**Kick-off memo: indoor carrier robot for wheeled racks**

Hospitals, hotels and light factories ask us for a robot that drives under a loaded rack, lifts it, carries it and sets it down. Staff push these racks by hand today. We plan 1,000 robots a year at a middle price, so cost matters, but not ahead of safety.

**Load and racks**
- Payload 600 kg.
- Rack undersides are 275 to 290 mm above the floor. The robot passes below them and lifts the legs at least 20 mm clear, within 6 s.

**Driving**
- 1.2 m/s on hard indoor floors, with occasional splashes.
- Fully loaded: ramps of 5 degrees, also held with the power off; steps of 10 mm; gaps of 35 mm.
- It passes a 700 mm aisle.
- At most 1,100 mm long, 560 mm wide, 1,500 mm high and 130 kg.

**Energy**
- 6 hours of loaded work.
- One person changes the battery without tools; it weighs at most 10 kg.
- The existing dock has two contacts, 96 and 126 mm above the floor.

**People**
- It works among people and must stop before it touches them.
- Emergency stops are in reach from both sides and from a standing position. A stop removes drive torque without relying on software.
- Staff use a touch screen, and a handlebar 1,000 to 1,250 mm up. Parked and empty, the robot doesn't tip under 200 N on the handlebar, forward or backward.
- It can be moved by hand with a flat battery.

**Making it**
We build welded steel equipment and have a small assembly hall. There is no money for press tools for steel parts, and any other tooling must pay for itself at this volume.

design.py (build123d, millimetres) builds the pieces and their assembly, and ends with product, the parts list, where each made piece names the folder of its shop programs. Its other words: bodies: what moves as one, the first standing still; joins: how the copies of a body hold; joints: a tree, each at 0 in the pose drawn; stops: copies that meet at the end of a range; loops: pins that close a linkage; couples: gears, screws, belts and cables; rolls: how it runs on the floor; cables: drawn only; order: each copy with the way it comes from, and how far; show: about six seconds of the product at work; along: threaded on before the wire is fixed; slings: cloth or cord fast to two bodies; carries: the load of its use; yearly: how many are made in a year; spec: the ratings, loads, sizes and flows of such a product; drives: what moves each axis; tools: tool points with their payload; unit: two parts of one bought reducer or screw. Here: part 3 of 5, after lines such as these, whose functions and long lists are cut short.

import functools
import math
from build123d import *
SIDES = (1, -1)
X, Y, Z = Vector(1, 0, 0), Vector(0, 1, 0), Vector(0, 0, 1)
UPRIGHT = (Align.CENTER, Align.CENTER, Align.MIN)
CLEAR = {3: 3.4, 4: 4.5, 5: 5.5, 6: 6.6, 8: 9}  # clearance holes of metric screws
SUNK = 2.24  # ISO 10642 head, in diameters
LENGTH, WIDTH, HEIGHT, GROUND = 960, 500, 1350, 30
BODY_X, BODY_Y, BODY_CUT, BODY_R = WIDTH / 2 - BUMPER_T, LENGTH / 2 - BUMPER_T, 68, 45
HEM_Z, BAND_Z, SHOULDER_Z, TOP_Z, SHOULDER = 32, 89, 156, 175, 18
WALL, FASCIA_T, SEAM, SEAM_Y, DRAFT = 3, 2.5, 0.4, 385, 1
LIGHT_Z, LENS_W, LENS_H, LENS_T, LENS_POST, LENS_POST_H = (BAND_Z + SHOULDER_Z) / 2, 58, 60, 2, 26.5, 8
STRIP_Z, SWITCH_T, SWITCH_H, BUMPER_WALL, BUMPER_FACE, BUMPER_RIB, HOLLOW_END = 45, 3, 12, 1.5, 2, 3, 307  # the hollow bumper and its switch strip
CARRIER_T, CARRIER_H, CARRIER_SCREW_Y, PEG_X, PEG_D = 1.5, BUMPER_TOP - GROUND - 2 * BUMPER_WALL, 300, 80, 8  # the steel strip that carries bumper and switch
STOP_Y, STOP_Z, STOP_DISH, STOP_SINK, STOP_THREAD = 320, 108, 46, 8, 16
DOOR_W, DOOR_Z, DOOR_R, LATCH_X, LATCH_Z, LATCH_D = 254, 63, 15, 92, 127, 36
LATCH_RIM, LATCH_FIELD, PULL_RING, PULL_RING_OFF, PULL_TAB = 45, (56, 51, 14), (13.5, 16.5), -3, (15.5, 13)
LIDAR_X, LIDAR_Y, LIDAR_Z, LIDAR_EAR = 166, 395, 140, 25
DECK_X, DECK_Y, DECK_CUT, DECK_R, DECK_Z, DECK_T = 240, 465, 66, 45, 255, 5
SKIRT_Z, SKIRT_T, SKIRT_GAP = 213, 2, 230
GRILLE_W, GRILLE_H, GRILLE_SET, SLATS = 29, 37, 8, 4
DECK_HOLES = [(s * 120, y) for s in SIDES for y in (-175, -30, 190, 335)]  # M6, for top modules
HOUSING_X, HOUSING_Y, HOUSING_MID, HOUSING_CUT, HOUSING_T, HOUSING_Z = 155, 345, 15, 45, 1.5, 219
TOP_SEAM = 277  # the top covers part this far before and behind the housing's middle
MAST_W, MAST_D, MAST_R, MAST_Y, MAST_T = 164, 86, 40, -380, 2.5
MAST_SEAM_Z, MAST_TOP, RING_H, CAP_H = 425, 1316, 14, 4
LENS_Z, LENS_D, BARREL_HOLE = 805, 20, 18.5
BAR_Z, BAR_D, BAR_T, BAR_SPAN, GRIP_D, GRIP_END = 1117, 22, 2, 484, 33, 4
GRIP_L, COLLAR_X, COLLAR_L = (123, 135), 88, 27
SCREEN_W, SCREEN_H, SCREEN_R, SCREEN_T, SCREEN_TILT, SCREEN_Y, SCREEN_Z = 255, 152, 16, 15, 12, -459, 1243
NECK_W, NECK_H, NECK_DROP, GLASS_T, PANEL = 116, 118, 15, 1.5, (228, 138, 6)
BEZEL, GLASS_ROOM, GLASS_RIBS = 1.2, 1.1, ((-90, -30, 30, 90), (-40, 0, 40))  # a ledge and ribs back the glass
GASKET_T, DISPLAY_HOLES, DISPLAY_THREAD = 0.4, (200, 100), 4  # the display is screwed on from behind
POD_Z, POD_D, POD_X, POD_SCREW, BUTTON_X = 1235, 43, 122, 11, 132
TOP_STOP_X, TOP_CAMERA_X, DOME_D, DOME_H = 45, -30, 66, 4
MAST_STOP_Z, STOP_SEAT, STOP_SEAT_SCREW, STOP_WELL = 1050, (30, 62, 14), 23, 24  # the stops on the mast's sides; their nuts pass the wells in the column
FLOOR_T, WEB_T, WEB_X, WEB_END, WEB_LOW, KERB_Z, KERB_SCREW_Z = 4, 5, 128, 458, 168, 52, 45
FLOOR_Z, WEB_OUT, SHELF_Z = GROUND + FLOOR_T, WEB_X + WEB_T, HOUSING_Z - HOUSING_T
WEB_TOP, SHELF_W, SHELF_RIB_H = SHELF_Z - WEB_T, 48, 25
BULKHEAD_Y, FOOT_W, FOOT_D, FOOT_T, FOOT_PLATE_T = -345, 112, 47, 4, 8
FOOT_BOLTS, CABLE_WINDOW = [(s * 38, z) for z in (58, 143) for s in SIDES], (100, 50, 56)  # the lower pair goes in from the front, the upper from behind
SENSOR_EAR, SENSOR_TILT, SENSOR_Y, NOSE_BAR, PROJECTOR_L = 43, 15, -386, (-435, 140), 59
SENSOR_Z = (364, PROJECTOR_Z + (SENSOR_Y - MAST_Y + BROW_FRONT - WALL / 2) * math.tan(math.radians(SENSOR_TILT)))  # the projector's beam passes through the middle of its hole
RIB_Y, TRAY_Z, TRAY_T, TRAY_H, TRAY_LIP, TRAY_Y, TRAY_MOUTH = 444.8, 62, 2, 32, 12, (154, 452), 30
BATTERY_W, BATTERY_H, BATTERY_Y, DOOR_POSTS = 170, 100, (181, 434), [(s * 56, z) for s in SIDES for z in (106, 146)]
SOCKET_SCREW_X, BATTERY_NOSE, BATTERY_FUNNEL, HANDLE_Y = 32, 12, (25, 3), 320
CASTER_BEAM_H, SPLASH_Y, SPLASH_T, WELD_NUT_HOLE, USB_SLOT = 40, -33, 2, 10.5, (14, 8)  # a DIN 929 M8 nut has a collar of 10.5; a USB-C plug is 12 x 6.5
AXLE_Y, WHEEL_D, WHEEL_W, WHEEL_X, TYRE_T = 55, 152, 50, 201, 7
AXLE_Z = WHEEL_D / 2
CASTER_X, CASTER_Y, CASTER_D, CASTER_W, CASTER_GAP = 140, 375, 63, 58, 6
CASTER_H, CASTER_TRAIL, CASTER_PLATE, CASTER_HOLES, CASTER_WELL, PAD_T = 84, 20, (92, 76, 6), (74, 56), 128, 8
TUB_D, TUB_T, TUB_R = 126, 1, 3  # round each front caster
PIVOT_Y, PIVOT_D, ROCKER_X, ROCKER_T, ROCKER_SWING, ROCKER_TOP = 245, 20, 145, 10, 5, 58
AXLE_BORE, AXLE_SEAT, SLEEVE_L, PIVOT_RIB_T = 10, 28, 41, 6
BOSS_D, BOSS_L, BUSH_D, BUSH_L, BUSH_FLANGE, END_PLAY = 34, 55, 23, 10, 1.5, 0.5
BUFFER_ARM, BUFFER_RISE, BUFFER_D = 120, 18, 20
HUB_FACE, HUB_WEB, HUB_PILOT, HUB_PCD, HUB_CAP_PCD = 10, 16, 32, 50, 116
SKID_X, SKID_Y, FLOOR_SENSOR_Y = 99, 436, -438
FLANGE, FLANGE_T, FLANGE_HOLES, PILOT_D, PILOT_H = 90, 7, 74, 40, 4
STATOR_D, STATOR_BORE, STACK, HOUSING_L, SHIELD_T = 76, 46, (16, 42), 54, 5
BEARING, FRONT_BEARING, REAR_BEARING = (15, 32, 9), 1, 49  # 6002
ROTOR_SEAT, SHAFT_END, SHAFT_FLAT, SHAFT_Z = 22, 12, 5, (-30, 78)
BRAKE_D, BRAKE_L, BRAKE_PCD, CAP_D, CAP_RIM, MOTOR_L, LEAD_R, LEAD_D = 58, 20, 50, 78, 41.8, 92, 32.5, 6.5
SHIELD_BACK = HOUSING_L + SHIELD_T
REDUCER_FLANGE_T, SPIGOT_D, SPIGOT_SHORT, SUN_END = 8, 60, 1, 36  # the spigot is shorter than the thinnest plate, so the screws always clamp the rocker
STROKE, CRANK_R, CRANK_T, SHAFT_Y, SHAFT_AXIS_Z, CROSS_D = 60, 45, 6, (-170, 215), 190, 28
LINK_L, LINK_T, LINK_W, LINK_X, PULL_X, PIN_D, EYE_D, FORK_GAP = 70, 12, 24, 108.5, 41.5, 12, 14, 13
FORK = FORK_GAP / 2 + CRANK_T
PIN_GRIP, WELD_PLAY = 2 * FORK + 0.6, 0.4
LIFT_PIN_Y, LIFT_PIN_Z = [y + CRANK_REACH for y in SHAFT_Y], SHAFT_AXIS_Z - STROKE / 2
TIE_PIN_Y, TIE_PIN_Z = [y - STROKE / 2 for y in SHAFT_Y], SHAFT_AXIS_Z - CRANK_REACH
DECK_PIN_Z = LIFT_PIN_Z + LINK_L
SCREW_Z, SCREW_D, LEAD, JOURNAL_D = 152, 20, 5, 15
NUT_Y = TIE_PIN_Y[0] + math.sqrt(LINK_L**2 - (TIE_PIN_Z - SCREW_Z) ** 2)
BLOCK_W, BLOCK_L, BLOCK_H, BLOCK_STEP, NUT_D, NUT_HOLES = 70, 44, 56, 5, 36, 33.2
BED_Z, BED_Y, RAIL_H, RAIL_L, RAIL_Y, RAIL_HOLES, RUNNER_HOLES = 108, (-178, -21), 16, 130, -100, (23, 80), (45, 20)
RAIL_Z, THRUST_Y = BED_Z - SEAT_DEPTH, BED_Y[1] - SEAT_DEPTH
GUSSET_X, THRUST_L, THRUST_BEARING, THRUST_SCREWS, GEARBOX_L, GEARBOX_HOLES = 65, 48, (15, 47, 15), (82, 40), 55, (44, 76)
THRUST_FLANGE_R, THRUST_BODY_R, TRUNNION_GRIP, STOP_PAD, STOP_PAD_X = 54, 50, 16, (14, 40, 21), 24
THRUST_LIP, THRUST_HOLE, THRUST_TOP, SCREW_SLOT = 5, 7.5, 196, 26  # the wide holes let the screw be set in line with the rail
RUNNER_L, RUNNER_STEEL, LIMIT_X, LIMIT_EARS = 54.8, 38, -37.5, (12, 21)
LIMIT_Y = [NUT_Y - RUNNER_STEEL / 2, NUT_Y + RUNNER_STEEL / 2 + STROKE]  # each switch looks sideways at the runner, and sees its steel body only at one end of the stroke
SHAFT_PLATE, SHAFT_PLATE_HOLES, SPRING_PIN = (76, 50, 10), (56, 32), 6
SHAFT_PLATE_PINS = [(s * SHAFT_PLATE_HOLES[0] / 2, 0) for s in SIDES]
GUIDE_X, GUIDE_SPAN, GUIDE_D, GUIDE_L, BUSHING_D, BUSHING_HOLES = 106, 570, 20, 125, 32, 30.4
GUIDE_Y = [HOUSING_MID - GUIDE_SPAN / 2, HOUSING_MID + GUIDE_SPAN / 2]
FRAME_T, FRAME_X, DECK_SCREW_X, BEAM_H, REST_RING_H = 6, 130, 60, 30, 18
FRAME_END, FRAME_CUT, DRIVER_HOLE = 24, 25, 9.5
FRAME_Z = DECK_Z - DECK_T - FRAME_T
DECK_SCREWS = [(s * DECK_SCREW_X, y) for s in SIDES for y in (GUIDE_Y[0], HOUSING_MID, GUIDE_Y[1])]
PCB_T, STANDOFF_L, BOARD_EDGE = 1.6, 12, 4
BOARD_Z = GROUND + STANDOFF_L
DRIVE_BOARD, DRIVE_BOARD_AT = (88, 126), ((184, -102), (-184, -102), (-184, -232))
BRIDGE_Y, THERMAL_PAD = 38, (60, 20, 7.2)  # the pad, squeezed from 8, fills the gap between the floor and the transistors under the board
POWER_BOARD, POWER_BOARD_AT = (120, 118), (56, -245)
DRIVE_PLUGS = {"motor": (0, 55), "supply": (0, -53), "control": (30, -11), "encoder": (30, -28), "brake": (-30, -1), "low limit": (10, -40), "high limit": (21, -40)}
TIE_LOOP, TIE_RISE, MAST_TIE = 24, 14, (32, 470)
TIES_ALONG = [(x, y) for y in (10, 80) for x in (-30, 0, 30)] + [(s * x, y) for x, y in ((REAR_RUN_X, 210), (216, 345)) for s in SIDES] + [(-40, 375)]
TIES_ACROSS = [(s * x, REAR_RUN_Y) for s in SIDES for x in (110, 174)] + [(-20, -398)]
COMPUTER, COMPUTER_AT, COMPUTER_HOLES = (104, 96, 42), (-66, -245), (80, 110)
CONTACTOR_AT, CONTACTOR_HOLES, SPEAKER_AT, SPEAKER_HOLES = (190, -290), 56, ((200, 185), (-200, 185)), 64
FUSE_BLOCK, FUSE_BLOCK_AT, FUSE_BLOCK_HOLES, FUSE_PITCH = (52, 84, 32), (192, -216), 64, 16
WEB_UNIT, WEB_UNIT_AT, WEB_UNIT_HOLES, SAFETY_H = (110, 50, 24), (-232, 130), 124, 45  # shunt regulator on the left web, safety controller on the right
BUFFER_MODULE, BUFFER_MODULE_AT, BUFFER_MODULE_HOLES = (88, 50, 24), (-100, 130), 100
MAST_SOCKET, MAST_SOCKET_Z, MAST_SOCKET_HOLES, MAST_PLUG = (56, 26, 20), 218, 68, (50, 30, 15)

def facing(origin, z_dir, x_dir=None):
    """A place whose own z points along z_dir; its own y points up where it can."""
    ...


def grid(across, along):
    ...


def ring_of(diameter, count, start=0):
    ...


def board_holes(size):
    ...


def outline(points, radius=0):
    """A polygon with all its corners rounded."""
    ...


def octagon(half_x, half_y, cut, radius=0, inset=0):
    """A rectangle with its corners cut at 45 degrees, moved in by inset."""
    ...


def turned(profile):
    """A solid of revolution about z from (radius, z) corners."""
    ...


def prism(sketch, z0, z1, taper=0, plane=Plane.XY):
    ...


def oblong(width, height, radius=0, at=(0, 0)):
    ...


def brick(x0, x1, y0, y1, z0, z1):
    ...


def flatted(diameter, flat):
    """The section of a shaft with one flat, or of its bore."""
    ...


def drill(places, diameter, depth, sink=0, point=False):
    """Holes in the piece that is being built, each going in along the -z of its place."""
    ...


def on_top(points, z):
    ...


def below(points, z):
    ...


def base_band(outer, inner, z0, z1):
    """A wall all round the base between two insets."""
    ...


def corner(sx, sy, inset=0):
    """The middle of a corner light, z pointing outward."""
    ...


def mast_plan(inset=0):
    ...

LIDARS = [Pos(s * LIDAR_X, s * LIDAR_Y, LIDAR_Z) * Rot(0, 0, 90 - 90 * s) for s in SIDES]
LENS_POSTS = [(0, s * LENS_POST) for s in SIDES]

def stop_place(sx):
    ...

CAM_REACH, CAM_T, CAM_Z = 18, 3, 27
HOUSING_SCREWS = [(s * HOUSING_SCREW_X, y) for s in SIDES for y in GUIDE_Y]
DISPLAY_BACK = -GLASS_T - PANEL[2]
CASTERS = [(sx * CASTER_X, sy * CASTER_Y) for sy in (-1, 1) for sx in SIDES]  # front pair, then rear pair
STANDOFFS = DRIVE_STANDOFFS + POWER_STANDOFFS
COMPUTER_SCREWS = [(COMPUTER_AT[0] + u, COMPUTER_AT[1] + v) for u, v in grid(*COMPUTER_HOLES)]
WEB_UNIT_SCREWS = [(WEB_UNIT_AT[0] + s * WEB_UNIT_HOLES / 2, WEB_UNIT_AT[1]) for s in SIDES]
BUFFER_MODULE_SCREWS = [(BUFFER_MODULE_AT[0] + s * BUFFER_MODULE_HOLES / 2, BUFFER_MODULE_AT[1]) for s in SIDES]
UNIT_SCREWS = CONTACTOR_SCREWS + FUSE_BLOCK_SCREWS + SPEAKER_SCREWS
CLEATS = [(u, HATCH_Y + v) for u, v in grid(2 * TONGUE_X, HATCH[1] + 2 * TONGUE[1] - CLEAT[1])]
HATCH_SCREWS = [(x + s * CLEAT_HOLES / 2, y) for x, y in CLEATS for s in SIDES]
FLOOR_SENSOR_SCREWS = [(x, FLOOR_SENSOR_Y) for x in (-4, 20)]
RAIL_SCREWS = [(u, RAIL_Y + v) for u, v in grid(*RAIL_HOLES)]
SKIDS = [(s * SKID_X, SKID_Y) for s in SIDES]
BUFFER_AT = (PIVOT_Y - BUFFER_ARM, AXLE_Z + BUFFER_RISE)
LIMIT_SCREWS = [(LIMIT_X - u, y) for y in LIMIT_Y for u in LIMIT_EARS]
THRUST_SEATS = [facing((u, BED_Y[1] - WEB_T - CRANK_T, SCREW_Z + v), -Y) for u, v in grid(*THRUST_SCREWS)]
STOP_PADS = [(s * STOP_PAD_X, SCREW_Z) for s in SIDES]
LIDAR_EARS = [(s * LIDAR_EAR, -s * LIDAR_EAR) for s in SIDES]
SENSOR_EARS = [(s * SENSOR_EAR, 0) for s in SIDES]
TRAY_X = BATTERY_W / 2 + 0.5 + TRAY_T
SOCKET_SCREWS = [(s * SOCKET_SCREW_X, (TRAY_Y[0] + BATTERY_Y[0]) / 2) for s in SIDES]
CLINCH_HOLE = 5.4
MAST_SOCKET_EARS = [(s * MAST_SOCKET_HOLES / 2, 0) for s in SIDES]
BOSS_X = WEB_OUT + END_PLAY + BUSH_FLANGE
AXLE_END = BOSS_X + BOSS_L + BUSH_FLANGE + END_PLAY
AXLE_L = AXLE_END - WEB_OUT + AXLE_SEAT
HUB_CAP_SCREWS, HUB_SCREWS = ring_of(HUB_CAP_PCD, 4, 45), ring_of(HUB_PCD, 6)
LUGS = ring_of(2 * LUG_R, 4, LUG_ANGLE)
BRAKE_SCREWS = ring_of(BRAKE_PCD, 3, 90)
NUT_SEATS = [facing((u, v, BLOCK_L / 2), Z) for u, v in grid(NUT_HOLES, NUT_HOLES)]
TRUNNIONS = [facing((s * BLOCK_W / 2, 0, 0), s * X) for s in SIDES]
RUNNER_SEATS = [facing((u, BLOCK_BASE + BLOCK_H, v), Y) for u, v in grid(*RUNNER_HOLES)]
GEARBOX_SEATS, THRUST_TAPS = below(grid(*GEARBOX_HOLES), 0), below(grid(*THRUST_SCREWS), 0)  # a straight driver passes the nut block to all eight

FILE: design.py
def make_lift_frame():
    length = GUIDE_SPAN + 2 * FRAME_END
    with BuildPart() as frame:
        with BuildSketch():
            add(Pos(0, HOUSING_MID) * octagon(FRAME_X, length / 2, FRAME_CUT))
            add([oblong(172, GUIDE_SPAN / 2 - 40, 15, at=(0, HOUSING_MID + s * GUIDE_SPAN / 4)) for s in SIDES], mode=Mode.SUBTRACT)
        extrude(amount=FRAME_T)
        drill(on_top([(s * GUIDE_X, y) for s in SIDES for y in GUIDE_Y], FRAME_T), CLEAR[8], FRAME_T, 8 * SUNK)
        over_screws = [(sx * (GUIDE_X + u), HOUSING_MID + sy * (GUIDE_SPAN / 2 + v)) for sx in SIDES for sy in SIDES for u, v in grid(BUSHING_HOLES, BUSHING_HOLES)[1:]]
        drill(on_top(over_screws, FRAME_T), DRIVER_HOLE, FRAME_T)  # the fourth screw of each guide bush lies under the cut corner
        drill(on_top(DECK_SCREWS, FRAME_T), 5, FRAME_T)
        drill(on_top([(x, y) for x, y in DECK_HOLES if y < GUIDE_Y[1]], FRAME_T), 8, FRAME_T)
    return frame.part


def lug_outline(y):
    drop = FRAME_Z - DECK_PIN_Z
    with BuildSketch() as sketch:
        with Locations((y, DECK_PIN_Z)):
            Circle(LINK_W / 2 + 1)
        add(outline([(y - 22, FRAME_Z), (y - 11.5, DECK_PIN_Z - 6), (y + 11.5, DECK_PIN_Z - 6), (y + 22, DECK_PIN_Z + drop)]))
    return sketch.sketch


def make_lift_beam():
    """Stiffens the lift frame and is the inner cheek of two forks."""
    front, rear, tip, sole = GUIDE_Y[0] + 23, GUIDE_Y[1] - 23, FRAME_Z - 15, FRAME_Z - BEAM_H
    with BuildPart() as beam:
        add(prism(outline([(front, FRAME_Z), (front, tip), (LIFT_PIN_Y[0] - 60, sole), (LIFT_PIN_Y[1] + 14, sole), (rear, tip), (rear, FRAME_Z)]), 0, CRANK_T))
        drill(on_top([(y, DECK_PIN_Z) for y in LIFT_PIN_Y], CRANK_T), PIN_D, CRANK_T)
    return beam.part


def make_lift_lug():
    with BuildPart() as lug:
        add(prism(lug_outline(0), 0, CRANK_T))
        drill([Pos(0, DECK_PIN_Z, CRANK_T)], PIN_D, CRANK_T)
    return lug.part


# ================================================================ Circuit boards, bare


def board(size, holes, pegs=(), peg=3):
    with BuildPart() as pcb:
        add(prism(oblong(*size, 2), 0, PCB_T))
        drill(on_top(holes, PCB_T), 3.2, PCB_T)
        if pegs:
            drill(on_top(pegs, PCB_T), peg, PCB_T)
    return pcb.part


def make_drive_board():
    pegs = [(DRIVE_PLUGS[name][0] + s * half, DRIVE_PLUGS[name][1] - 3.2) for name, half in (("motor", 10.9), ("supply", 8)) for s in SIDES]  # Mega-Fit headers
    return board(DRIVE_BOARD, board_holes(DRIVE_BOARD), pegs)


def make_power_board():
    return board(POWER_BOARD, board_holes(POWER_BOARD))


LAMP_BOARD = (LENS_W, LENS_H + 1)


def make_lamp_board():
    return board(LAMP_BOARD, LENS_POSTS)


# ================================================================ Standard parts


def socket(top, across, depth):
    """A hexagon socket in the piece that is being built."""
    with BuildSketch() as hexagon:
        RegularPolygon(across / 2, 6, major_radius=False)
    add(prism(hexagon.sketch, top, top - depth), mode=Mode.SUBTRACT)


def shank(d, length):
    return [(0, -length), (0.4 * d, -length), (d / 2, 0.1 * d - length)]


KEY = {3: 2.5, 4: 3, 5: 4, 6: 5, 8: 6}
SMALL_KEY = {3: 2, 4: 2.5, 5: 3, 6: 4, 8: 5}
CAP_HEAD = {3: 5.5, 4: 7, 5: 8.5, 6: 10, 8: 13}


def cap_screw(d, length):
    r = CAP_HEAD[d] / 2
    with BuildPart() as screw:
        add(turned([*shank(d, length), (d / 2, 0), (r, 0), (r, 0.9 * d), (r - 0.1 * d, d), (0, d)]))
        socket(d, KEY[d], 0.55 * d)
    return screw.part


def sunk_screw(d, length):
    r = SUNK * d / 2
    with BuildPart() as screw:
        add(turned([*shank(d, length), (d / 2, d / 2 - r), (r, 0), (0, 0)]))
        socket(0, SMALL_KEY[d], 0.44 * d)
    return screw.part


def button_screw(d, length):
    with BuildPart() as screw:
        add(turned([*shank(d, length), (d / 2, 0), (0.95 * d, 0), (0.95 * d, 0.08 * d), (0.8 * d, 0.3 * d), (0.4 * d, 0.55 * d), (0, 0.55 * d)]))
        socket(0.55 * d, SMALL_KEY[d], 0.33 * d)
    return screw.part


def tapping_screw(d, length):
    with BuildPart() as screw:
        add(turned([(0, -length), (0.1 * d, -length), (d / 2, 0.8 * d - length), (d / 2, 0), (0.95 * d, 0), (0.95 * d, 0.48 * d), (0.62 * d, 0.83 * d), (0, 0.83 * d)]))
        add([prism(oblong(*size), 0.83 * d, 0.38 * d) for size in ((d, 0.22 * d), (0.22 * d, d))], mode=Mode.SUBTRACT)
    return screw.part


def sleeve(outside, bore, z0, z1):
    return turned([(bore / 2, z0), (outside / 2, z0), (outside / 2, z1), (bore / 2, z1)])


def hex_nut(d, across, height):
    with BuildPart() as nut:
        with BuildSketch():
            RegularPolygon(across / 2, 6, major_radius=False)
            Circle(d / 2, mode=Mode.SUBTRACT)
        extrude(amount=height)
    return nut.part


def make_buffer_nut():
    with BuildPart() as nut:
        add([hex_nut(8, 13, 6.8), turned([(4, 6.8), (6.1, 6.8), (5.2, 9.2), (4, 9.2)])])
    return nut.part


def make_weld_nut():
    with BuildPart() as nut:
        add([hex_nut(8, 14, 6.5), sleeve(WELD_NUT_HOLE - 0.1, 8, -0.9, 0)])
    return nut.part


def make_clinch_nut():
    return turned([(2, -0.9), (CLINCH_HOLE / 2, -0.9), (CLINCH_HOLE / 2, 0), (3.95, 0), (3.95, 2), (2, 2)])


def tie(foot):
    with BuildPart() as part:
        add([foot, facing((0, 0, TIE_RISE), X) * sleeve(TIE_LOOP + 2.4, TIE_LOOP - 0.1, -2.4, 2.4)])
    return part.part


def make_cable_tie():
    return tie(prism(oblong(19, 19, 2), 0, 2))


def make_edge_tie():
    return tie(brick(-4.5, 4.5, -7, 7, -9, 2) - brick(-WEB_T / 2, WEB_T / 2, -7, 7, -9, 0))


CLIP_GROOVE, CLIP_T = 9, 1.1


def make_e_clip():
    with BuildPart() as clip:
        add(sleeve(18.5, CLIP_GROOVE, 0, CLIP_T))
        add(prism(outline([(0, -3.8), (10, -4), (10, 4), (0, 3.8)]), 0, CLIP_T), mode=Mode.SUBTRACT)
    return clip.part


def grooved_end(groove):
    r = PIN_D / 2 - 0.02
    return [(r, 0), (r, groove), (CLIP_GROOVE / 2, groove), (CLIP_GROOVE / 2, groove + CLIP_T + 0.05), (r, groove + CLIP_T + 0.05), (r, groove + 3.4), (r - 0.6, groove + 4), (0, groove + 4)]


def make_link_pin():
    """Its head bears at z = 0; the groove lies just past the fork."""
    return turned([(0, -3), (9, -3), (9, 0), *grooved_end(PIN_GRIP)])


def make_trunnion_pin():
    """Pressed into the nut block as far as z = 0."""
    r = PIN_D / 2 + 0.015
    return turned([(0, -TRUNNION_GRIP), (r - 0.5, -TRUNNION_GRIP), (r, 1 - TRUNNION_GRIP), (r, 0), *grooved_end(FORK_GAP)])


def make_flanged_bush():
    r, bore = BUSH_D / 2 + 0.03, PIVOT_D / 2 + 0.015
    return turned([(bore, -BUSH_L), (r - 0.4, -BUSH_L), (r, 0.8 - BUSH_L), (r, 0), (15, 0), (15, BUSH_FLANGE), (bore, BUSH_FLANGE)])


def make_buffer_pin():
    return turned([*shank(8, 16), (4, 0), (BUFFER_D / 2, 0), (BUFFER_D / 2, 23), (BUFFER_D / 2 - 1, 24), (0, 24)])


def grommet(bore, hole, rim, length=2.5):
    r = hole / 2
    return turned([(bore / 2, -length), (r, -length), (r + 0.15, 1 - length), (r + 0.15, 0), (rim / 2, 0), (rim / 2, 1.2), (bore / 2, 1.2)])


def make_skid():
    with BuildPart() as skid:
        add(turned([*shank(8, 11), (4, 0), (7.5, 0), (7.5, 9.5), (7, 10), (0, 10)]))
        socket(10, 6, 4)
    return skid.part


# ================================================================ Bought units, by their outsides


def make_caster_plate():
    length, width, thickness = CASTER_PLATE
    with BuildPart() as plate:
        add(prism(oblong(length, width, 8), CASTER_H - thickness, CASTER_H))
        add(turned([(24.2, 70), (30, 70), (30, CASTER_H - thickness), (26.2, CASTER_H - thickness), (26.2, 74), (24.2, 74)]))  # swivel race
        drill(on_top(grid(*CASTER_HOLES), CASTER_H), CLEAR[8], thickness)
    return plate.part


def make_caster_fork():
    with BuildPart() as fork:
        add(turned([(0, 65), (28, 65), (28, 69.8), (24, 69.8), (24, 74.2), (26, 74.2), (26, CASTER_H - CASTER_PLATE[2] - 0.05), (0, CASTER_H - CASTER_PLATE[2] - 0.05)]))
        with BuildSketch(Plane.YZ):  # the blade between the two wheels
            add(outline([(-20, 66), (26, 66), (CASTER_TRAIL + 14, CASTER_D / 2), (CASTER_TRAIL - 12, CASTER_D / 2 - 7)]))
            with Locations((CASTER_TRAIL, CASTER_D / 2)):
                Circle(14)
                Circle(6.05, mode=Mode.SUBTRACT)
        extrude(amount=CASTER_GAP / 2 - 0.3, both=True)
    return fork.part


def make_caster_wheels():
    """Two crowned tyres; in each outer face a seam runs round the hub, which has the axle's head in its middle."""
    r, near, far, hub = CASTER_D / 2, CASTER_GAP / 2, CASTER_W / 2, 15
    with BuildPart() as wheels:
        with BuildSketch(Plane.XZ) as section:
            with BuildLine():
                Polyline((r - 2.5, near), (6, near), (6, 0), (0, 0), (0, far - 0.3), (7, far - 0.3), (7, far - 2), (10, far - 2), (10.5, far - 0.5), (hub, far - 0.5),
                         (hub, far - 1.5), (hub + 0.6, far - 1.5), (hub + 0.6, far), (r - 2.5, far))
                ThreePointArc((r - 2.5, far), (r, (near + far) / 2), (r - 2.5, near))
            make_face()
            fillet(section.vertices().group_by(Axis.X)[-1], 3)
        revolve(axis=Axis.Z)
        mirror(about=Plane.XY)
    return wheels.part


def make_stator():
    low, high, bore = *STACK, STATOR_BORE / 2
    return turned([(bore, low), (bore + 1.5, low), (bore + 1.5, low - 6), (35, low - 6), (35, low), (STATOR_D / 2 - 0.02, low), (STATOR_D / 2 - 0.02, high), (35, high), (35, high + 6),
                   (bore + 1.5, high + 6), (bore + 1.5, high), (bore, high)])


def make_rotor():
    return sleeve(STATOR_BORE - 1, ROTOR_SEAT, STACK[0] - 1, STACK[1] + 1)


BRAKE_DISC = (SHIELD_BACK + 5, SHIELD_BACK + 9)
BRAKE_BACK = SHIELD_BACK + BRAKE_L


def make_brake_body():
    low, high = BRAKE_DISC
    with BuildPart() as brake:
        add(turned([(20, SHIELD_BACK), (BRAKE_D / 2, SHIELD_BACK), (BRAKE_D / 2, BRAKE_BACK), (9, BRAKE_BACK), (9, high + 0.2), (22, high + 0.2), (22, low - 0.2), (9, low - 0.2),
                    (9, SHIELD_BACK + 2.5), (20, SHIELD_BACK + 2.5)]))
        drill(on_top(BRAKE_SCREWS, BRAKE_BACK), CLEAR[3], BRAKE_L)
    return brake.part


def make_brake_disc():
    with BuildPart() as disc:
        add([sleeve(43, 2, *BRAKE_DISC), sleeve(17, 2, BRAKE_DISC[0] - 1, BRAKE_DISC[1] + 6)])
        add(prism(flatted(SHAFT_END, SHAFT_FLAT + 0.02), SHIELD_BACK, BRAKE_BACK), mode=Mode.SUBTRACT)
    return disc.part


def make_encoder():
    with BuildPart() as encoder:
        add(turned([(6, BRAKE_BACK), (BRAKE_D / 2, BRAKE_BACK), (BRAKE_D / 2, BRAKE_BACK + 3), (17, BRAKE_BACK + 3), (17, BRAKE_BACK + 7), (0, BRAKE_BACK + 7), (0, BRAKE_BACK + 3), (6, BRAKE_BACK + 3)]))
        drill(on_top(BRAKE_SCREWS, BRAKE_BACK + 3), CLEAR[3], 3)
    return encoder.part


def gear_case(profile, flange_z, face=0):
    """A planetary gear's case on the motor's face, with the square flange that the motor's screws go into."""
    with BuildPart() as case:
        add(prism(oblong(FLANGE, FLANGE, 8), flange_z, flange_z - REDUCER_FLANGE_T))
        drill([Pos(0, 0, flange_z)], 56, REDUCER_FLANGE_T)
        add(turned([(PILOT_D / 2, face), (PILOT_D / 2, -PILOT_H - 0.3), (10.3, -PILOT_H - 0.3), (10.3, -SUN_END), *profile]))
        drill(on_top(grid(FLANGE_HOLES, FLANGE_HOLES), flange_z), 6, REDUCER_FLANGE_T)
    return case.part


REDUCER_FACE = ROCKER_X - WHEEL_X - HUB_FACE


def make_reducer_case():
    end = REDUCER_FACE + 12
    return gear_case([(36.2, -SUN_END), (36.2, end + 4), (30.2, end + 4), (30.2, end), (44, end), (44, -ROCKER_T), (SPIGOT_D / 2, -ROCKER_T), (SPIGOT_D / 2, -SPIGOT_SHORT)], -ROCKER_T, -SPIGOT_SHORT)


def make_reducer_output():
    end = REDUCER_FACE + 12
    with BuildPart() as output:
        add(turned([(0, -SUN_END - 0.2), (36, -SUN_END - 0.2), (36, end + 4.2), (30, end + 4.2), (30, end - 0.5), (32, end - 0.5), (32, REDUCER_FACE), (HUB_PILOT / 2 - 0.02, REDUCER_FACE),
                    (HUB_PILOT / 2 - 0.02, REDUCER_FACE - 4), (0, REDUCER_FACE - 4)]))
        drill(below(HUB_SCREWS, REDUCER_FACE), 6, 13)
    return output.part


def make_sun():
    with BuildPart() as sun:
        add(turned([(0, -5), (10, -5), (10, 0.3 - SUN_END), (0, 0.3 - SUN_END)]))
        add(prism(flatted(SHAFT_END, SHAFT_FLAT + 0.02), 0, SHAFT_Z[0] - 1), mode=Mode.SUBTRACT)
    return sun.part


THRUST_FACE = THRUST_Y + THRUST_LIP  # the screw's shoulder
BEARINGS_END = THRUST_FACE + 2 * THRUST_BEARING[2]
LIFT_MOTOR_Y = THRUST_Y + THRUST_L + GEARBOX_L
SCREW_ENDS = (NUT_Y - 40, THRUST_Y + THRUST_L + 14)
GEARBOX_TAPS = below(grid(*reversed(GEARBOX_HOLES)), -GEARBOX_L)  # the gear motor lies on its side


def make_gearbox_case():
    """Its spigot centres it in the thrust housing and clamps the bearings."""
    tip, r = BEARINGS_END - LIFT_MOTOR_Y, THRUST_BEARING[1] / 2 - 0.02
    with BuildPart() as case:
        add(gear_case([(24.2, -SUN_END), (24.2, 4 - GEARBOX_L), (19, 4 - GEARBOX_L), (19, tip), (r, tip), (r, -GEARBOX_L), (THRUST_BODY_R, -GEARBOX_L),
                       (THRUST_BODY_R, 14 - GEARBOX_L), (40, 14 - GEARBOX_L), (40, 0)], 0))
        drill(GEARBOX_TAPS, 5, 14)
    return case.part


def make_gearbox_output():
    with BuildPart() as output:
        add(turned([(0, -SUN_END - 0.2), (24, -SUN_END - 0.2), (24, 4.2 - GEARBOX_L), (18.8, 4.2 - GEARBOX_L), (18.8, -GEARBOX_L), (0, -GEARBOX_L)]))
        add(prism(flatted(SHAFT_END, SHAFT_FLAT + 0.02), -GEARBOX_L, 15 - GEARBOX_L), mode=Mode.SUBTRACT)
    return output.part


def make_ball_screw():
    """Along y of the robot, with machined ends."""
    front, rear = SCREW_ENDS
    with BuildPart() as screw:
        add(turned([(0, front), (SCREW_D / 2 - 1, front), (SCREW_D / 2, front + 1), (SCREW_D / 2, THRUST_FACE), (JOURNAL_D / 2, THRUST_FACE), (JOURNAL_D / 2, BEARINGS_END + 10),
                    (SHAFT_END / 2 - 0.01, BEARINGS_END + 10), (SHAFT_END / 2 - 0.01, rear), (0, rear)]))
        add(brick(-SHAFT_END, SHAFT_END, SHAFT_FLAT, SHAFT_END, BEARINGS_END + 11, rear), mode=Mode.SUBTRACT)
    return screw.part


def make_ball_nut():
    """DIN 69051 flange nut; z = 0 is the face of its flange, which the load presses onto the block. Four of its six holes are used."""
    with BuildPart() as nut:
        add([sleeve(58, SCREW_D + 0.1, 0, 10), sleeve(NUT_D, SCREW_D + 0.1, -41, 0)])
        Box(60, 44, 120, mode=Mode.INTERSECT)
        drill(on_top(grid(NUT_HOLES, NUT_HOLES) + ring_of(47, 2), 10), CLEAR[6], 10)
    return nut.part


def rail_section(play=0):
    w = 21 + play
    return outline([(-w, 0), (w, 0), (w, 4.5), (w - 1.5, 6), (w, 7.5), (w, 9.5 + play), (-w, 9.5 + play), (-w, 7.5), (1.5 - w, 6), (-w, 4.5)])


def make_rail():
    with BuildPart() as rail:
        add(prism(rail_section(), -RAIL_L / 2, RAIL_L / 2, plane=Plane.XZ))
        drill(on_top(grid(*RAIL_HOLES) + ring_of(RAIL_HOLES[0], 2), 9.5), 5, 9.5)
    return rail.part


def make_runner():
    with BuildPart() as runner:
        add(brick(-30, 30, -RUNNER_L / 2, RUNNER_L / 2, 3.4, RAIL_H))
        add(prism(rail_section(0.05), -30, 30, plane=Plane.XZ), mode=Mode.SUBTRACT)
        drill(on_top(grid(*RUNNER_HOLES), RAIL_H), 4, 5.2)
    return runner.part


def make_guide_bush():
    with BuildPart() as bushing:
        Cylinder(27, 8, align=UPRIGHT)
        Box(42, 42, 20, mode=Mode.INTERSECT)
        add(sleeve(BUSHING_D, GUIDE_D, -34, 0))
        drill([Pos(0, 0, 8)], GUIDE_D + 0.04, 42)
        drill(on_top(grid(BUSHING_HOLES, BUSHING_HOLES), 8), 9, 5.1)
        drill(on_top(grid(BUSHING_HOLES, BUSHING_HOLES), 8), CLEAR[5], 8)
    return bushing.part


def make_guide_rod():
    with BuildPart() as rod:
        add(turned([(0, 0), (GUIDE_D / 2, 0), (GUIDE_D / 2, 1 - GUIDE_L), (GUIDE_D / 2 - 1, -GUIDE_L), (0, -GUIDE_L)]))
        drill([Pos()], 8, 20)
    return rod.part


def eared(size, holes, screw, ear=(10, 3)):
    """A boxed unit that stands on z = 0, with a flange for its screws."""
    reach = [2 * max(abs(hole[k]) for hole in holes) + ear[0] for k in (0, 1)]
    with BuildPart() as unit:
        add(prism(oblong(*size[:2], 3), 0, size[2]))
        add(prism(oblong(*reach, 2), 0, ear[1]))
        drill(on_top(holes, ear[1]), CLEAR[screw], ear[1])
    return unit.part


def make_limit_switch():
    with BuildPart() as switch:
        add([prism(oblong(12, 12, 2), 0, 13.5), prism(oblong(26, 8, 2, at=(12, 0)), 0, 3)])
        drill(on_top([(u, 0) for u in LIMIT_EARS], 3), CLEAR[3], 3)
    return switch.part


def boxed(size, holes):
    """A unit with a screw at each end."""
    return eared(size, [(s * holes / 2, 0) for s in SIDES], 4)


def make_fuse_block():
    with BuildPart() as block:
        add(boxed(FUSE_BLOCK, FUSE_BLOCK_HOLES))
        with BuildSketch(Plane.XY.offset(FUSE_BLOCK[2])):  # the fuses, between the plus bar and the ways
            with GridLocations(0, FUSE_PITCH, 1, 5):
                RectangleRounded(16, 10, 1)
        extrude(amount=6)
    return block.part


MAST_MOUTH = (0, MAST_SOCKET[1] / 2, MAST_SOCKET[2] / 2)


def plug_nose(play=0):
    """With a latch at each side, ramped toward the tip."""
    half = MAST_PLUG[0] / 2 - 3 + play
    side = [(half, 0), (half, play - 4), (half + 1, play - 4), (half, -8 - play)]
    return Pos(MAST_MOUTH) * prism(outline(side + [(-x, y) for x, y in reversed(side)]), 2 - play - MAST_PLUG[2] / 2, MAST_PLUG[2] / 2 - 2 + play)


def make_mast_socket():
    with BuildPart() as housing:
        add(boxed(MAST_SOCKET, MAST_SOCKET_HOLES))
        add(plug_nose(0.1), mode=Mode.SUBTRACT)
    return housing.part


def make_mast_plug():
    with BuildPart() as plug:
        with Locations(MAST_MOUTH):
            Box(*MAST_PLUG, align=(Align.CENTER, Align.MIN, Align.CENTER))
        add(plug_nose())
    return plug.part


def make_computer():
    with BuildPart() as computer:
        add(eared(COMPUTER, grid(*COMPUTER_HOLES), 4))
        with BuildSketch(Plane.XY.offset(COMPUTER[2])):  # cooling fins
            with GridLocations(9, 0, 10, 1):
                Rectangle(5, COMPUTER[1])
        extrude(amount=-7, mode=Mode.SUBTRACT)
    return computer.part


def make_contactor():
    with BuildPart() as contactor:
        add(eared((42, 36, 46), [(s * CONTACTOR_HOLES / 2, 0) for s in SIDES], 4))
        add([Pos(s * 11, 0, 46) * turned([(0, 0), (5, 0), (5, 6), (0, 6)]) for s in SIDES])  # main terminals
    return contactor.part


def make_speaker():
    with BuildPart() as speaker:
        add(eared((44, 52, 24), [(0, s * SPEAKER_HOLES / 2) for s in SIDES], 4))
        add(turned([(0, 0), (19, 0), (6, 6), (0, 6)]), mode=Mode.SUBTRACT)
    return speaker.part


def make_floor_sensor():
    with BuildPart() as sensor:
        add(prism(oblong(38, 24, 2, at=(8, 0)), 0, -9))
        add(Pos(-17, 0) * turned([(0, 0), (7, 0), (7, -10), (0, -10)]))
        for diameter, depth in ((CLEAR[4], 9), (7.5, 5)):
            drill(below([(x, 0) for x, _ in FLOOR_SENSOR_SCREWS], -9), diameter, depth)
    return sensor.part


def make_depth_camera():
    with BuildPart() as camera:
        add(eared((76, 18, 24), SENSOR_EARS, 3))
        drill(on_top([(x, 0) for x in (-26, 0, 26)], 24), 9, 1)
    return camera.part


def make_projector():
    with BuildPart() as projector:
        add(eared((26, 20, 20), SENSOR_EARS, 3))
        add(turned([(0, 0), (7, 0), (7, PROJECTOR_L - 5), (4.2, PROJECTOR_L), (3.5, PROJECTOR_L), (3.5, PROJECTOR_L - 0.5), (0, PROJECTOR_L - 0.5)]))
    return projector.part


def make_camera():
    """A barrel camera; its bezel bears at z = 0."""
    r = LENS_D / 2
    return turned([(0, -24), (9, -24), (9, 0), (r + 0.6, 0), (r + 0.6, 0.6), (r - 2, 0.6), (5, -2), (0, -1)])


def make_lidar():
    with BuildPart() as lidar:
        add(turned([(0, 0), (28, 0), (28, 31), (24.5, 31), (23.5, 53.5), (23, 54), (22.2, 54), (22.2, 52), (21.5, 52), (21.5, 64), (0, 64)]))
        add(Rot(0, 0, -45) * prism(oblong(2 * math.hypot(LIDAR_EAR, LIDAR_EAR) + 9, 9, 9), 0, 3))
        drill(on_top(LIDAR_EARS, 3), CLEAR[3], 3)
    return lidar.part


def make_lidar_cap():
    return turned([(0, 64), (21.5, 64), (18, 68), (0, 68)])


def make_stop_button():
    with BuildPart() as stop:
        add(turned([(0, -30), (STOP_THREAD / 2, -30), (STOP_THREAD / 2, 0), (12, 0), (12, 3), (15, 3.5), (15, 13), (14, 15), (11, 16), (0, 16)]))
    return stop.part


def make_key_switch():
    with BuildPart() as switch:
        add(turned([(0, -30), (STOP_THREAD / 2, -30), (STOP_THREAD / 2, 0), (11, 0), (11, 4), (9.5, 6), (0, 6)]))
        add(prism(oblong(1.6, 7), 6, -8), mode=Mode.SUBTRACT)
    return switch.part


def make_head_button():
    r = POD_D / 2
    return turned([(0, -22), (r - WALL - 0.6, -22), (r - WALL - 0.15, 0), (r - 1, 0), (r - 1, 5), (r - 5, 5), (r - 5, BUTTON_X - POD_X - 1), (r - 6, BUTTON_X - POD_X), (0, BUTTON_X - POD_X)])


def make_assist_switch():
    with BuildPart() as switch:
        add(turned([(BAR_D / 2, 0), (20, 0), (21, 1), (21, 11), (19.5, 12), (19.5, COLLAR_L - 1), (18.5, COLLAR_L), (BAR_D / 2, COLLAR_L)]))
        with BuildSketch(Plane.XY.offset(13)):  # flats round the collar
            with PolarLocations(19.5, 8):
                Rectangle(2, 16)
        extrude(amount=COLLAR_L, mode=Mode.SUBTRACT)
        add(facing((-21, 0, 6), -X) * turned([(1.2, 0), (1.2, -1.5), (2.8, -1.5), (2.8, -2.5), (3.2, -2.5), (3.2, 0)]), mode=Mode.SUBTRACT)  # head of the clamp's screw
        add(prism(oblong(12, 16, 3, at=(COLLAR_L / 2 + 4, 0)), 15, 24, plane=Plane.ZY))  # thumb key
        add(prism(oblong(10, 18, 2, at=(COLLAR_L / 2 + 5, 0)), -15, -23, plane=Plane.ZY))  # the rocker that lifts the brakes
    return switch.part


def make_display():
    edge = BEZEL + GLASS_ROOM
    with BuildPart() as display:
        add(prism(oblong(SCREEN_W - 2 * edge, SCREEN_H - 2 * edge, SCREEN_R - edge), 0, -GLASS_T))
        add(prism(oblong(*PANEL[:2], 2), -GLASS_T, DISPLAY_BACK))
        drill(below(grid(*DISPLAY_HOLES), DISPLAY_BACK), 3, DISPLAY_THREAD)
    return display.part


def make_led_strip():
    with BuildPart() as strip:
        add(prism(mast_plan(WALL), 0, RING_H, DRAFT))
        add(prism(mast_plan(WALL + 1.6), 0, RING_H, DRAFT), mode=Mode.SUBTRACT)
        add(brick(-MAST_W, MAST_W, -MAST_W, MAST_W, 1, 10), mode=Mode.INTERSECT)
        add(brick(-3, 3, 0, MAST_W, 0, RING_H), mode=Mode.SUBTRACT)
    return strip.part

def make_bumper_switch():
    with BuildPart() as strip:
        add(base_band(-CARRIER_T - SWITCH_T, -CARRIER_T, STRIP_Z - SWITCH_H / 2, STRIP_Z + SWITCH_H / 2))
        add(brick(-WIDTH, WIDTH, -LENGTH, -HOLLOW_END - 1, 0, TOP_Z), mode=Mode.INTERSECT)
    return strip.part


BATTERY_Z = TRAY_Z + TRAY_T
SOCKET_Z = BATTERY_Z + 14


def make_battery():
    """Its nose tapers and its grooves open in funnels, so it goes in from 3 aside; it is carried by a bar over a recess."""
    section, nose, lid = oblong(BATTERY_W, BATTERY_H, 4, at=(0, BATTERY_Z + BATTERY_H / 2)), BATTERY_Y[0] + BATTERY_NOSE, BATTERY_Z + BATTERY_H
    top, (reach, flare) = TRAY_Z + TRAY_H, BATTERY_FUNNEL
    funnel = outline([(BATTERY_Y[0], top - TRAY_T - 0.5 - flare), (BATTERY_Y[0] + reach, top - TRAY_T - 0.5), (BATTERY_Y[0] + reach, top + 0.5), (BATTERY_Y[0], top + 0.5 + flare)])
    with BuildPart() as battery:
        add([prism(section, -BATTERY_Y[1], -nose, plane=Plane.XZ), prism(section, -nose, -BATTERY_Y[0], 15, Plane.XZ)])
        add(prism(oblong(100, 80, 10, at=(0, HANDLE_Y)), lid - 24, lid), mode=Mode.SUBTRACT)
        add(prism(oblong(20, 5, 2, at=(HANDLE_Y, lid - 2.5)), -51, 51, plane=Plane.YZ))
        add([prism(funnel, s * (TRAY_X - TRAY_LIP - 0.5), s * TRAY_X, plane=Plane.YZ) for s in SIDES], mode=Mode.SUBTRACT)
        add([brick(s * (TRAY_X - TRAY_LIP - 0.5), s * TRAY_X, *BATTERY_Y, top - TRAY_T - 0.5, top + 0.5) for s in SIDES], mode=Mode.SUBTRACT)
        add([brick(s * (BATTERY_W / 2 - 2), s * TRAY_X, *BATTERY_Y, top - TRAY_T - 2.5, top) for s in SIDES], mode=Mode.SUBTRACT)
        add(brick(-16.2, 16.2, BATTERY_Y[0], BATTERY_Y[0] + 11, SOCKET_Z - 6.2, SOCKET_Z + 6.2), mode=Mode.SUBTRACT)
        drill([facing((x, BATTERY_Y[1], z), Y) for x, z in DOOR_POSTS], 4, 10)
    return battery.part


def make_battery_socket():
    length = BATTERY_Y[0] - TRAY_Y[0]
    with BuildPart() as plug:
        add(eared((50, length, 28), [(s * SOCKET_SCREW_X, 0) for s in SIDES], 4))
        add(prism(oblong(32, 12, 2, at=(0, SOCKET_Z - BATTERY_Z)), 0, -length / 2 - 10, plane=Plane.XZ))
    return plug.part


def make_latch_body():
    r, rim = LATCH_D / 2, LATCH_RIM / 2
    return turned([(4.1, -18), (r, -18), (r, 0), (rim, 0), (rim, 1), (20, 4), (19.1, 4), (19.1, 0.9), (15.7, 0.9), (15.7, -9.1), (4.1, -9.1)])


def make_latch_handle():
    with BuildSketch() as ring:
        with Locations((PULL_RING_OFF, 0)):
            Ellipse(*PULL_RING)
        add(oblong(*PULL_TAB, at=(PULL_TAB[0] / 2, 0)))
        fillet(ring.vertices().filter_by(lambda v: abs(abs(v.Y) - PULL_TAB[1] / 2) < 0.01), 2)
    with BuildPart() as handle:
        add(turned([(0, -CAM_Z), (4, -CAM_Z), (4, -9), (15.5, -9), (15.5, 1), (19, 1), (19, 4), (0, 4)]))
        add(prism(oblong(6, 6), -CAM_Z, 0.1 - CAM_Z - CAM_T))
        with BuildSketch(Plane.XY.offset(4)):  # the gap round the ring
            offset(ring.sketch, 1)
            add(ring.sketch, mode=Mode.SUBTRACT)
        extrude(amount=-2, mode=Mode.SUBTRACT)
        with BuildSketch(Plane.XY.offset(4)):
            with Locations((PULL_RING_OFF, 0)):
                Ellipse(PULL_RING[0] - 4, PULL_RING[1] - 4)
        extrude(amount=-5, mode=Mode.SUBTRACT)
        add(turned([(0, -8), (11, -8), (14.2, -5), (14.2, 0), (0, 0)]), mode=Mode.SUBTRACT)
        drill(below([(0, 0)], -CAM_Z - CAM_T), 4, 12)
    return handle.part


# ================================================================ Where each copy stands

HOME, MAST = Pos(), Pos(0, MAST_Y)


def upright(s, inner, thickness, y=0, z=0):
    """A plate that is drawn flat, standing fore and aft on one side."""
    return facing((inner if s > 0 else -inner - thickness, y, z), X)


def outward(s, x, y, z):
    return facing((s * x, y, z), s * X)


def within(frames, places):
    return [frame * place for frame in frames for place in places]


def tilted(origin, degrees):
    """Looks ahead, raised by so many degrees."""
    return facing(origin, (0, -math.cos(math.radians(degrees)), math.sin(math.radians(degrees))))


def cheeks(middle):
    return (middle - FORK, middle + FORK_GAP / 2)


def rise(z):
    return [Pos(0, 0, z)]


MOTORS = [facing((s * ROCKER_X, AXLE_Y, AXLE_Z), -s * X, s * Z) for s in SIDES] + [facing((0, LIFT_MOTOR_Y, SCREW_Z), Y, Z)]  # leads ahead, and to the right
WHEELS = [facing((s * WHEEL_X, AXLE_Y, AXLE_Z), s * X, -s * Z) for s in SIDES]
CASTER_AT = [Pos(x, y) for x, y in CASTERS]
SCREW_AT, BLOCK_AT, THRUST_AT = facing((0, 0, SCREW_Z), Y, Z), facing((0, NUT_Y, SCREW_Z), -Y), facing((0, THRUST_Y, SCREW_Z), Y)
GUIDES = [(s * GUIDE_X, y) for y in GUIDE_Y for s in SIDES]
SHAFT_ENDS = [outward(s, WEB_OUT, y, SHAFT_AXIS_Z) for y in SHAFT_Y for s in SIDES]
CORNERS = [(sx, sy) for sy in (-1, 1) for sx in SIDES]
SENSORS = [tilted((0, *NOSE_BAR), 45)] + [tilted((0, SENSOR_Y, z), -SENSOR_TILT) for z in SENSOR_Z]
LAMPS = [corner(sx, sy, FASCIA_T + LENS_T + LENS_POST_H + PCB_T) for sx, sy in CORNERS]
HEAD = MAST * Pos(0, 0, MAST_TOP + RING_H)
STOPS = [stop_place(s) for s in SIDES] + [HEAD * Pos(TOP_STOP_X, 0, CAP_H)] + [facing((s * (MAST_W / 2 + WALL), MAST_Y, MAST_STOP_Z), s * X) for s in SIDES]
PULL_WAY = Vector(0, NUT_Y - TIE_PIN_Y[0], SCREW_Z - TIE_PIN_Z).normalized()
LINKS = [facing((s * LINK_X, y, LIFT_PIN_Z), X, Z) for y in LIFT_PIN_Y for s in SIDES] + [facing((s * PULL_X, TIE_PIN_Y[0], TIE_PIN_Z), X, PULL_WAY) for s in SIDES]
TIES = [facing((s * LINK_X, TIE_PIN_Y[0], TIE_PIN_Z), X) for s in SIDES]
PINS = [outward(s, LINK_X - FORK, y, z) for k in (0, 1) for y, z in ((LIFT_PIN_Y[k], LIFT_PIN_Z), (TIE_PIN_Y[k], TIE_PIN_Z)) for s in SIDES]  # in the bell cranks
PINS += [outward(s, PULL_X - FORK, TIE_PIN_Y[0], TIE_PIN_Z) for s in SIDES]  # in the drive arms
PINS += [outward(s, LINK_X - FORK, y, DECK_PIN_Z) for y in LIFT_PIN_Y for s in SIDES]  # in the lift frame
FOOT_JOINTS = [(x, z, -1 if z < CABLE_WINDOW[0] else 1) for x, z in FOOT_BOLTS]  # with the side that the head is on
FOOT_FACES = {-1: BULKHEAD_Y - FOOT_T, 1: BULKHEAD_Y + WEB_T}
CABLE_TIES = [facing((s * MAST_TIE[0], MAST_Y + MAST_D / 2 - MAST_T, MAST_TIE[1]), -Y, Z) for s in SIDES]
CABLE_TIES += [facing((x, y, FLOOR_Z), Z, way) for ties, way in ((TIES_ALONG, Y), (TIES_ACROSS, X)) for x, y in ties]
MAST_SOCKET_AT = facing((0, BULKHEAD_Y - FOOT_T, MAST_SOCKET_Z), -Y)
PODS = [facing((0, MAST_Y, POD_Z), s * X) for s in SIDES]

AT = {
    "Floor plate": [HOME],
    "Hatch plate": [HOME],
    "Hatch cleat": on_top(CLEATS, FLOOR_Z),
    "Hatch screw": below(HATCH_SCREWS, GROUND),
    "Side web": [upright(s, WEB_X, WEB_T) for s in SIDES],
    "Bulkhead": [HOME],
    "Lift bed": [HOME],
    "Gusset": [upright(s, GUSSET_X, WEB_T, BED_Y[1] - WEB_T, BED_Z) for s in SIDES],
    "Thrust plate": [facing((0, BED_Y[1] - WEB_T, 0), -Y)],
    "Cross rib": [facing((0, RIB_Y + FLOOR_T, 0), -Y)],
    "Pivot rib": [facing((0, PIVOT_Y + PIVOT_RIB_T / 2, 0), -Y)],
    "Axle sleeve": [outward(s, WEB_OUT - SLEEVE_L, PIVOT_Y, AXLE_Z) for s in SIDES],
    "Caster beam": [facing((0, -CASTER_Y - CASTER_PLATE[1] / 2 - 1, CASTER_H + TUB_T), -Y)],
    "Splash wall": [facing((0, SPLASH_Y - SPLASH_T / 2, 0), -s * Y) for s in SIDES],
    "Battery tray": [HOME],
    "Nose bar": SENSORS[:1],
    "Guide shelf": [facing((0, y, WEB_TOP), Z, s * X) for s, y in zip(SIDES, GUIDE_Y)],
    "Shelf rib": [facing((0, y - s * SHELF_W / 2, WEB_TOP), s * Y) for s, y in zip(SIDES, GUIDE_Y)],
    "Caster pad": on_top(CASTERS[:2], CASTER_H + TUB_T) + on_top(CASTERS[2:], CASTER_H),
    "Caster tub": below(CASTERS[:2], CASTER_H + TUB_T),
    "Cover bracket": [Pos(sx * WEB_OUT, HOUSING_MID + sy * TOP_SEAM, TOP_Z - WALL) * Rot(0, 0, 90 - 90 * sx) for sx in SIDES for sy in SIDES],
    "Lidar shelf": LIDARS,
    "Standoff": on_top(STANDOFFS, GROUND),
    "Thermal pad": on_top([(x, y + BRIDGE_Y) for x, y in DRIVE_BOARD_AT], FLOOR_Z),
    "Drive board": on_top(DRIVE_BOARD_AT, BOARD_Z),
    "Power board": on_top([POWER_BOARD_AT], BOARD_Z),
    "Board screw": on_top(STANDOFFS, BOARD_Z + PCB_T),
    "Computer": on_top([COMPUTER_AT], FLOOR_Z),
    "Contactor": on_top([CONTACTOR_AT], FLOOR_Z),
    "Fuse block": on_top([FUSE_BLOCK_AT], FLOOR_Z),
    "Shunt regulator": [outward(1, WEB_OUT, *WEB_UNIT_AT)],
    "Safety controller": [outward(-1, WEB_OUT, *WEB_UNIT_AT)],
    "Buffer module": [outward(1, WEB_OUT, *BUFFER_MODULE_AT)],
    "Mast socket": [MAST_SOCKET_AT],
    "Mast plug": [MAST_SOCKET_AT],
    "Speaker": on_top(SPEAKER_AT, FLOOR_Z),
    "Unit screw": on_top(COMPUTER_SCREWS + UNIT_SCREWS, FLOOR_Z + 3),
    "Web screw": [outward(1, WEB_OUT + 3, *at) for at in WEB_UNIT_SCREWS + BUFFER_MODULE_SCREWS] + [outward(-1, WEB_OUT + 3, *at) for at in WEB_UNIT_SCREWS],
    "Floor sensor": [Pos(0, FLOOR_SENSOR_Y, GROUND)],
    "Floor sensor screw": below(FLOOR_SENSOR_SCREWS, GROUND - 4),
    "Skid": below(SKIDS, GROUND),
    "Battery socket": [Pos(0, SOCKET_SCREWS[0][1], BATTERY_Z)],
    "Clinch nut": below(SOCKET_SCREWS, TRAY_Z),
    "Socket screw": on_top(SOCKET_SCREWS, BATTERY_Z + 3) + within([MAST_SOCKET_AT], on_top(MAST_SOCKET_EARS, 3)),
    "Lidar": LIDARS,
    "Lidar cap": LIDARS,
    "Depth camera": SENSORS[:2],
    "Projector": SENSORS[2:],
    "Limit switch": within(on_top([(LIMIT_X, y) for y in LIMIT_Y], BED_Z), [Rot(0, 0, 180)]),
    "Sensor screw": within(LIDARS, on_top(LIDAR_EARS, 3)) + within(SENSORS, on_top(SENSOR_EARS, 3)) + on_top(LIMIT_SCREWS, BED_Z + 3),
    "Pivot axle": [outward(s, AXLE_END - AXLE_L, PIVOT_Y, AXLE_Z) for s in SIDES],
    "Axle washer": [outward(s, AXLE_END, PIVOT_Y, AXLE_Z) for s in SIDES],
    "Axle screw": [outward(s, AXLE_END + 3, PIVOT_Y, AXLE_Z) for s in SIDES],
    "Buffer pin": [outward(s, WEB_OUT, *BUFFER_AT) for s in SIDES],
    "Buffer nut": [facing((s * WEB_X, *BUFFER_AT), -s * X) for s in SIDES],
    "Rocker arm": [upright(s, ROCKER_X, ROCKER_T, PIVOT_Y, AXLE_Z) for s in SIDES],
    "Rocker boss": [outward(s, BOSS_X, PIVOT_Y, AXLE_Z) for s in SIDES],
    "Rocker bush": [facing((s * x, PIVOT_Y, AXLE_Z), s * way * X) for s in SIDES for x, way in ((BOSS_X, -1), (BOSS_X + BOSS_L, 1))],
    "Caster plate": CASTER_AT,
    "Caster fork": CASTER_AT,
    "Caster wheels": within(CASTER_AT, [facing((0, CASTER_TRAIL, CASTER_D / 2), X)]),
    "Caster screw": within(CASTER_AT, below(grid(*CASTER_HOLES), CASTER_H - CASTER_PLATE[2])),
    **{name: MOTORS for name in ("Motor housing", "Stator", "Rotor shaft", "Rotor", "Motor shield", "Brake body", "Brake disc", "Encoder", "Motor cap")},
    **{name: within(MOTORS, rise(FRONT_BEARING) + rise(REAR_BEARING)) for name in ("Motor bearing inner", "Motor bearing outer")},
    "Encoder magnet": within(MOTORS, rise(SHAFT_Z[1])),
    "Brake screw": within(MOTORS, on_top(BRAKE_SCREWS, BRAKE_BACK + 3)),
    "Shield screw": within(MOTORS, on_top(LUGS[::2], SHIELD_BACK + 2.5) + on_top(LUGS[1::2], SHIELD_BACK)),
    "Drive screw": within(MOTORS[:2], on_top(grid(FLANGE_HOLES, FLANGE_HOLES), FLANGE_T - 1)),
    **{name: MOTORS[:2] for name in ("Reducer case", "Reducer output", "Reducer sun")},
    "Wheel hub": WHEELS,
    "Tyre": WHEELS,
    "Hub screw": within(WHEELS, on_top(HUB_SCREWS, HUB_WEB)),
    "Hub cap": within(WHEELS, rise(WHEEL_W / 2)),
    "Hub cap screw": within(WHEELS, on_top(HUB_CAP_SCREWS, WHEEL_W / 2 + 2.5)),
    **{name: MOTORS[2:] for name in ("Gearbox case", "Gearbox output", "Gearbox sun")},
    "Lift motor screw": within(MOTORS[2:], on_top(grid(FLANGE_HOLES, FLANGE_HOLES), FLANGE_T - 1)),
    "Thrust housing": [THRUST_AT],
    **{name: within([THRUST_AT], rise(THRUST_LIP) + rise(THRUST_LIP + THRUST_BEARING[2])) for name in ("Thrust bearing inner", "Thrust bearing outer")},
    "Lock nut": within([SCREW_AT], rise(BEARINGS_END)),
    "Gearbox screw": within([THRUST_AT], GEARBOX_SEATS),
    "Thrust screw": THRUST_SEATS,
    "Ball screw": [SCREW_AT],
    "Ball nut": within([BLOCK_AT], rise(BLOCK_L / 2)),
    "Nut block": [BLOCK_AT],
    "Ball nut screw": within([BLOCK_AT], within(NUT_SEATS, rise(10))),
    "Trunnion pin": within([BLOCK_AT], TRUNNIONS),
    "Trunnion clip": [outward(s, BLOCK_W / 2 + FORK_GAP, NUT_Y, SCREW_Z) * Rot(0, 0, -90) for s in SIDES],
    "Stop pad": [facing((x, BED_Y[1] - WEB_T, z), -Y) for x, z in STOP_PADS],
    "Runner screw": within([BLOCK_AT], RUNNER_SEATS),
    "Rail": [Pos(0, RAIL_Y, RAIL_Z)],
    "Runner": [Pos(0, NUT_Y, RAIL_Z)],
    "Rail screw": below(RAIL_SCREWS, BED_Z - WEB_T),
    "Cross shaft": [facing((0, y, SHAFT_AXIS_Z), X) for y in SHAFT_Y],
    "Bell crank": [upright(s, x, CRANK_T, y, SHAFT_AXIS_Z) for y in SHAFT_Y for s in SIDES for x in cheeks(LINK_X)],
    "Drive arm": [upright(s, x, CRANK_T, SHAFT_Y[0], SHAFT_AXIS_Z) for s in SIDES for x in cheeks(PULL_X)],
    "Shaft plate": SHAFT_ENDS,
    "Shaft bush": within(SHAFT_ENDS, [Rot(180, 0, 0)]),
    "Shaft plate screw": within(SHAFT_ENDS, on_top(grid(*SHAFT_PLATE_HOLES), SHAFT_PLATE[2])),
    "Spring pin": within(SHAFT_ENDS, on_top(SHAFT_PLATE_PINS, SHAFT_PLATE[2])),
    "Link": LINKS,
    "Tie bar": TIES,
    "Link bush": within(LINKS, [HOME, Pos(LINK_L, 0)]) + within(TIES, [HOME, Pos(SHAFT_Y[1] - SHAFT_Y[0], 0)]),
    "Link pin": PINS,
    "Pin clip": within(PINS, [Pos(0, 0, PIN_GRIP) * Rot(0, 0, 90)]),
    "Guide bush": on_top(GUIDES, SHELF_Z),
    "Bushing screw": within(on_top(GUIDES, SHELF_Z), on_top(grid(BUSHING_HOLES, BUSHING_HOLES), 2.9)),
    "Lift frame": rise(FRAME_Z),
    "Lift beam": [upright(s, cheeks(LINK_X)[0], CRANK_T) for s in SIDES],
    "Lift lug": [upright(s, cheeks(LINK_X)[1], CRANK_T, y) for y in LIFT_PIN_Y for s in SIDES],
    "Guide rod": on_top(GUIDES, FRAME_Z),
    "Rest ring": on_top(GUIDES, FRAME_Z),  # they land on the bushes 0.5 below the lowest position, and give 1 under 600 kg and 2.5 when it is let down on them
    "Guide rod screw": on_top(GUIDES, FRAME_Z + FRAME_T),
    "Deck plate": rise(DECK_Z - DECK_T),
    "Deck skirt": within(rise((SKIRT_Z + DECK_Z - DECK_T) / 2), [HOME, Rot(0, 180, 0)]),
    "Grille": [facing((s * (SKIRT_GAP - GRILLE_W - 1) / 2, GRILLE_SET - DECK_Y, DECK_Z - DECK_T - GRILLE_H / 2), -Y) for s in SIDES],
    "Deck screw": on_top(DECK_SCREWS, DECK_Z),
    "Lift housing": [HOME],
    "Housing screw": on_top(HOUSING_SCREWS, HOUSING_Z),
    "Bellows": [HOME],
    **{name: [HOME] for name in ("Nose cover", "Tail cover", "Left cover", "Right cover", "Nose fascia", "Front top", "Rear top", "Nose window", "Battery", "Door", "Door fascia")},
    "Corner fascia": [corner(1, 1), corner(-1, 1) * Rot(0, 0, 180)],
    "Light lens": [corner(sx, sy, FASCIA_T) for sx, sy in CORNERS],
    "Lamp board": LAMPS,
    "Lamp screw": within(LAMPS, below(LENS_POSTS, 0)),
    "Badge lens": [facing((0, FASCIA_T - BODY_Y, LIGHT_Z), -Y)],
    "Badge lamp": [facing((0, FASCIA_T + LENS_T - BODY_Y, 122), Y)],
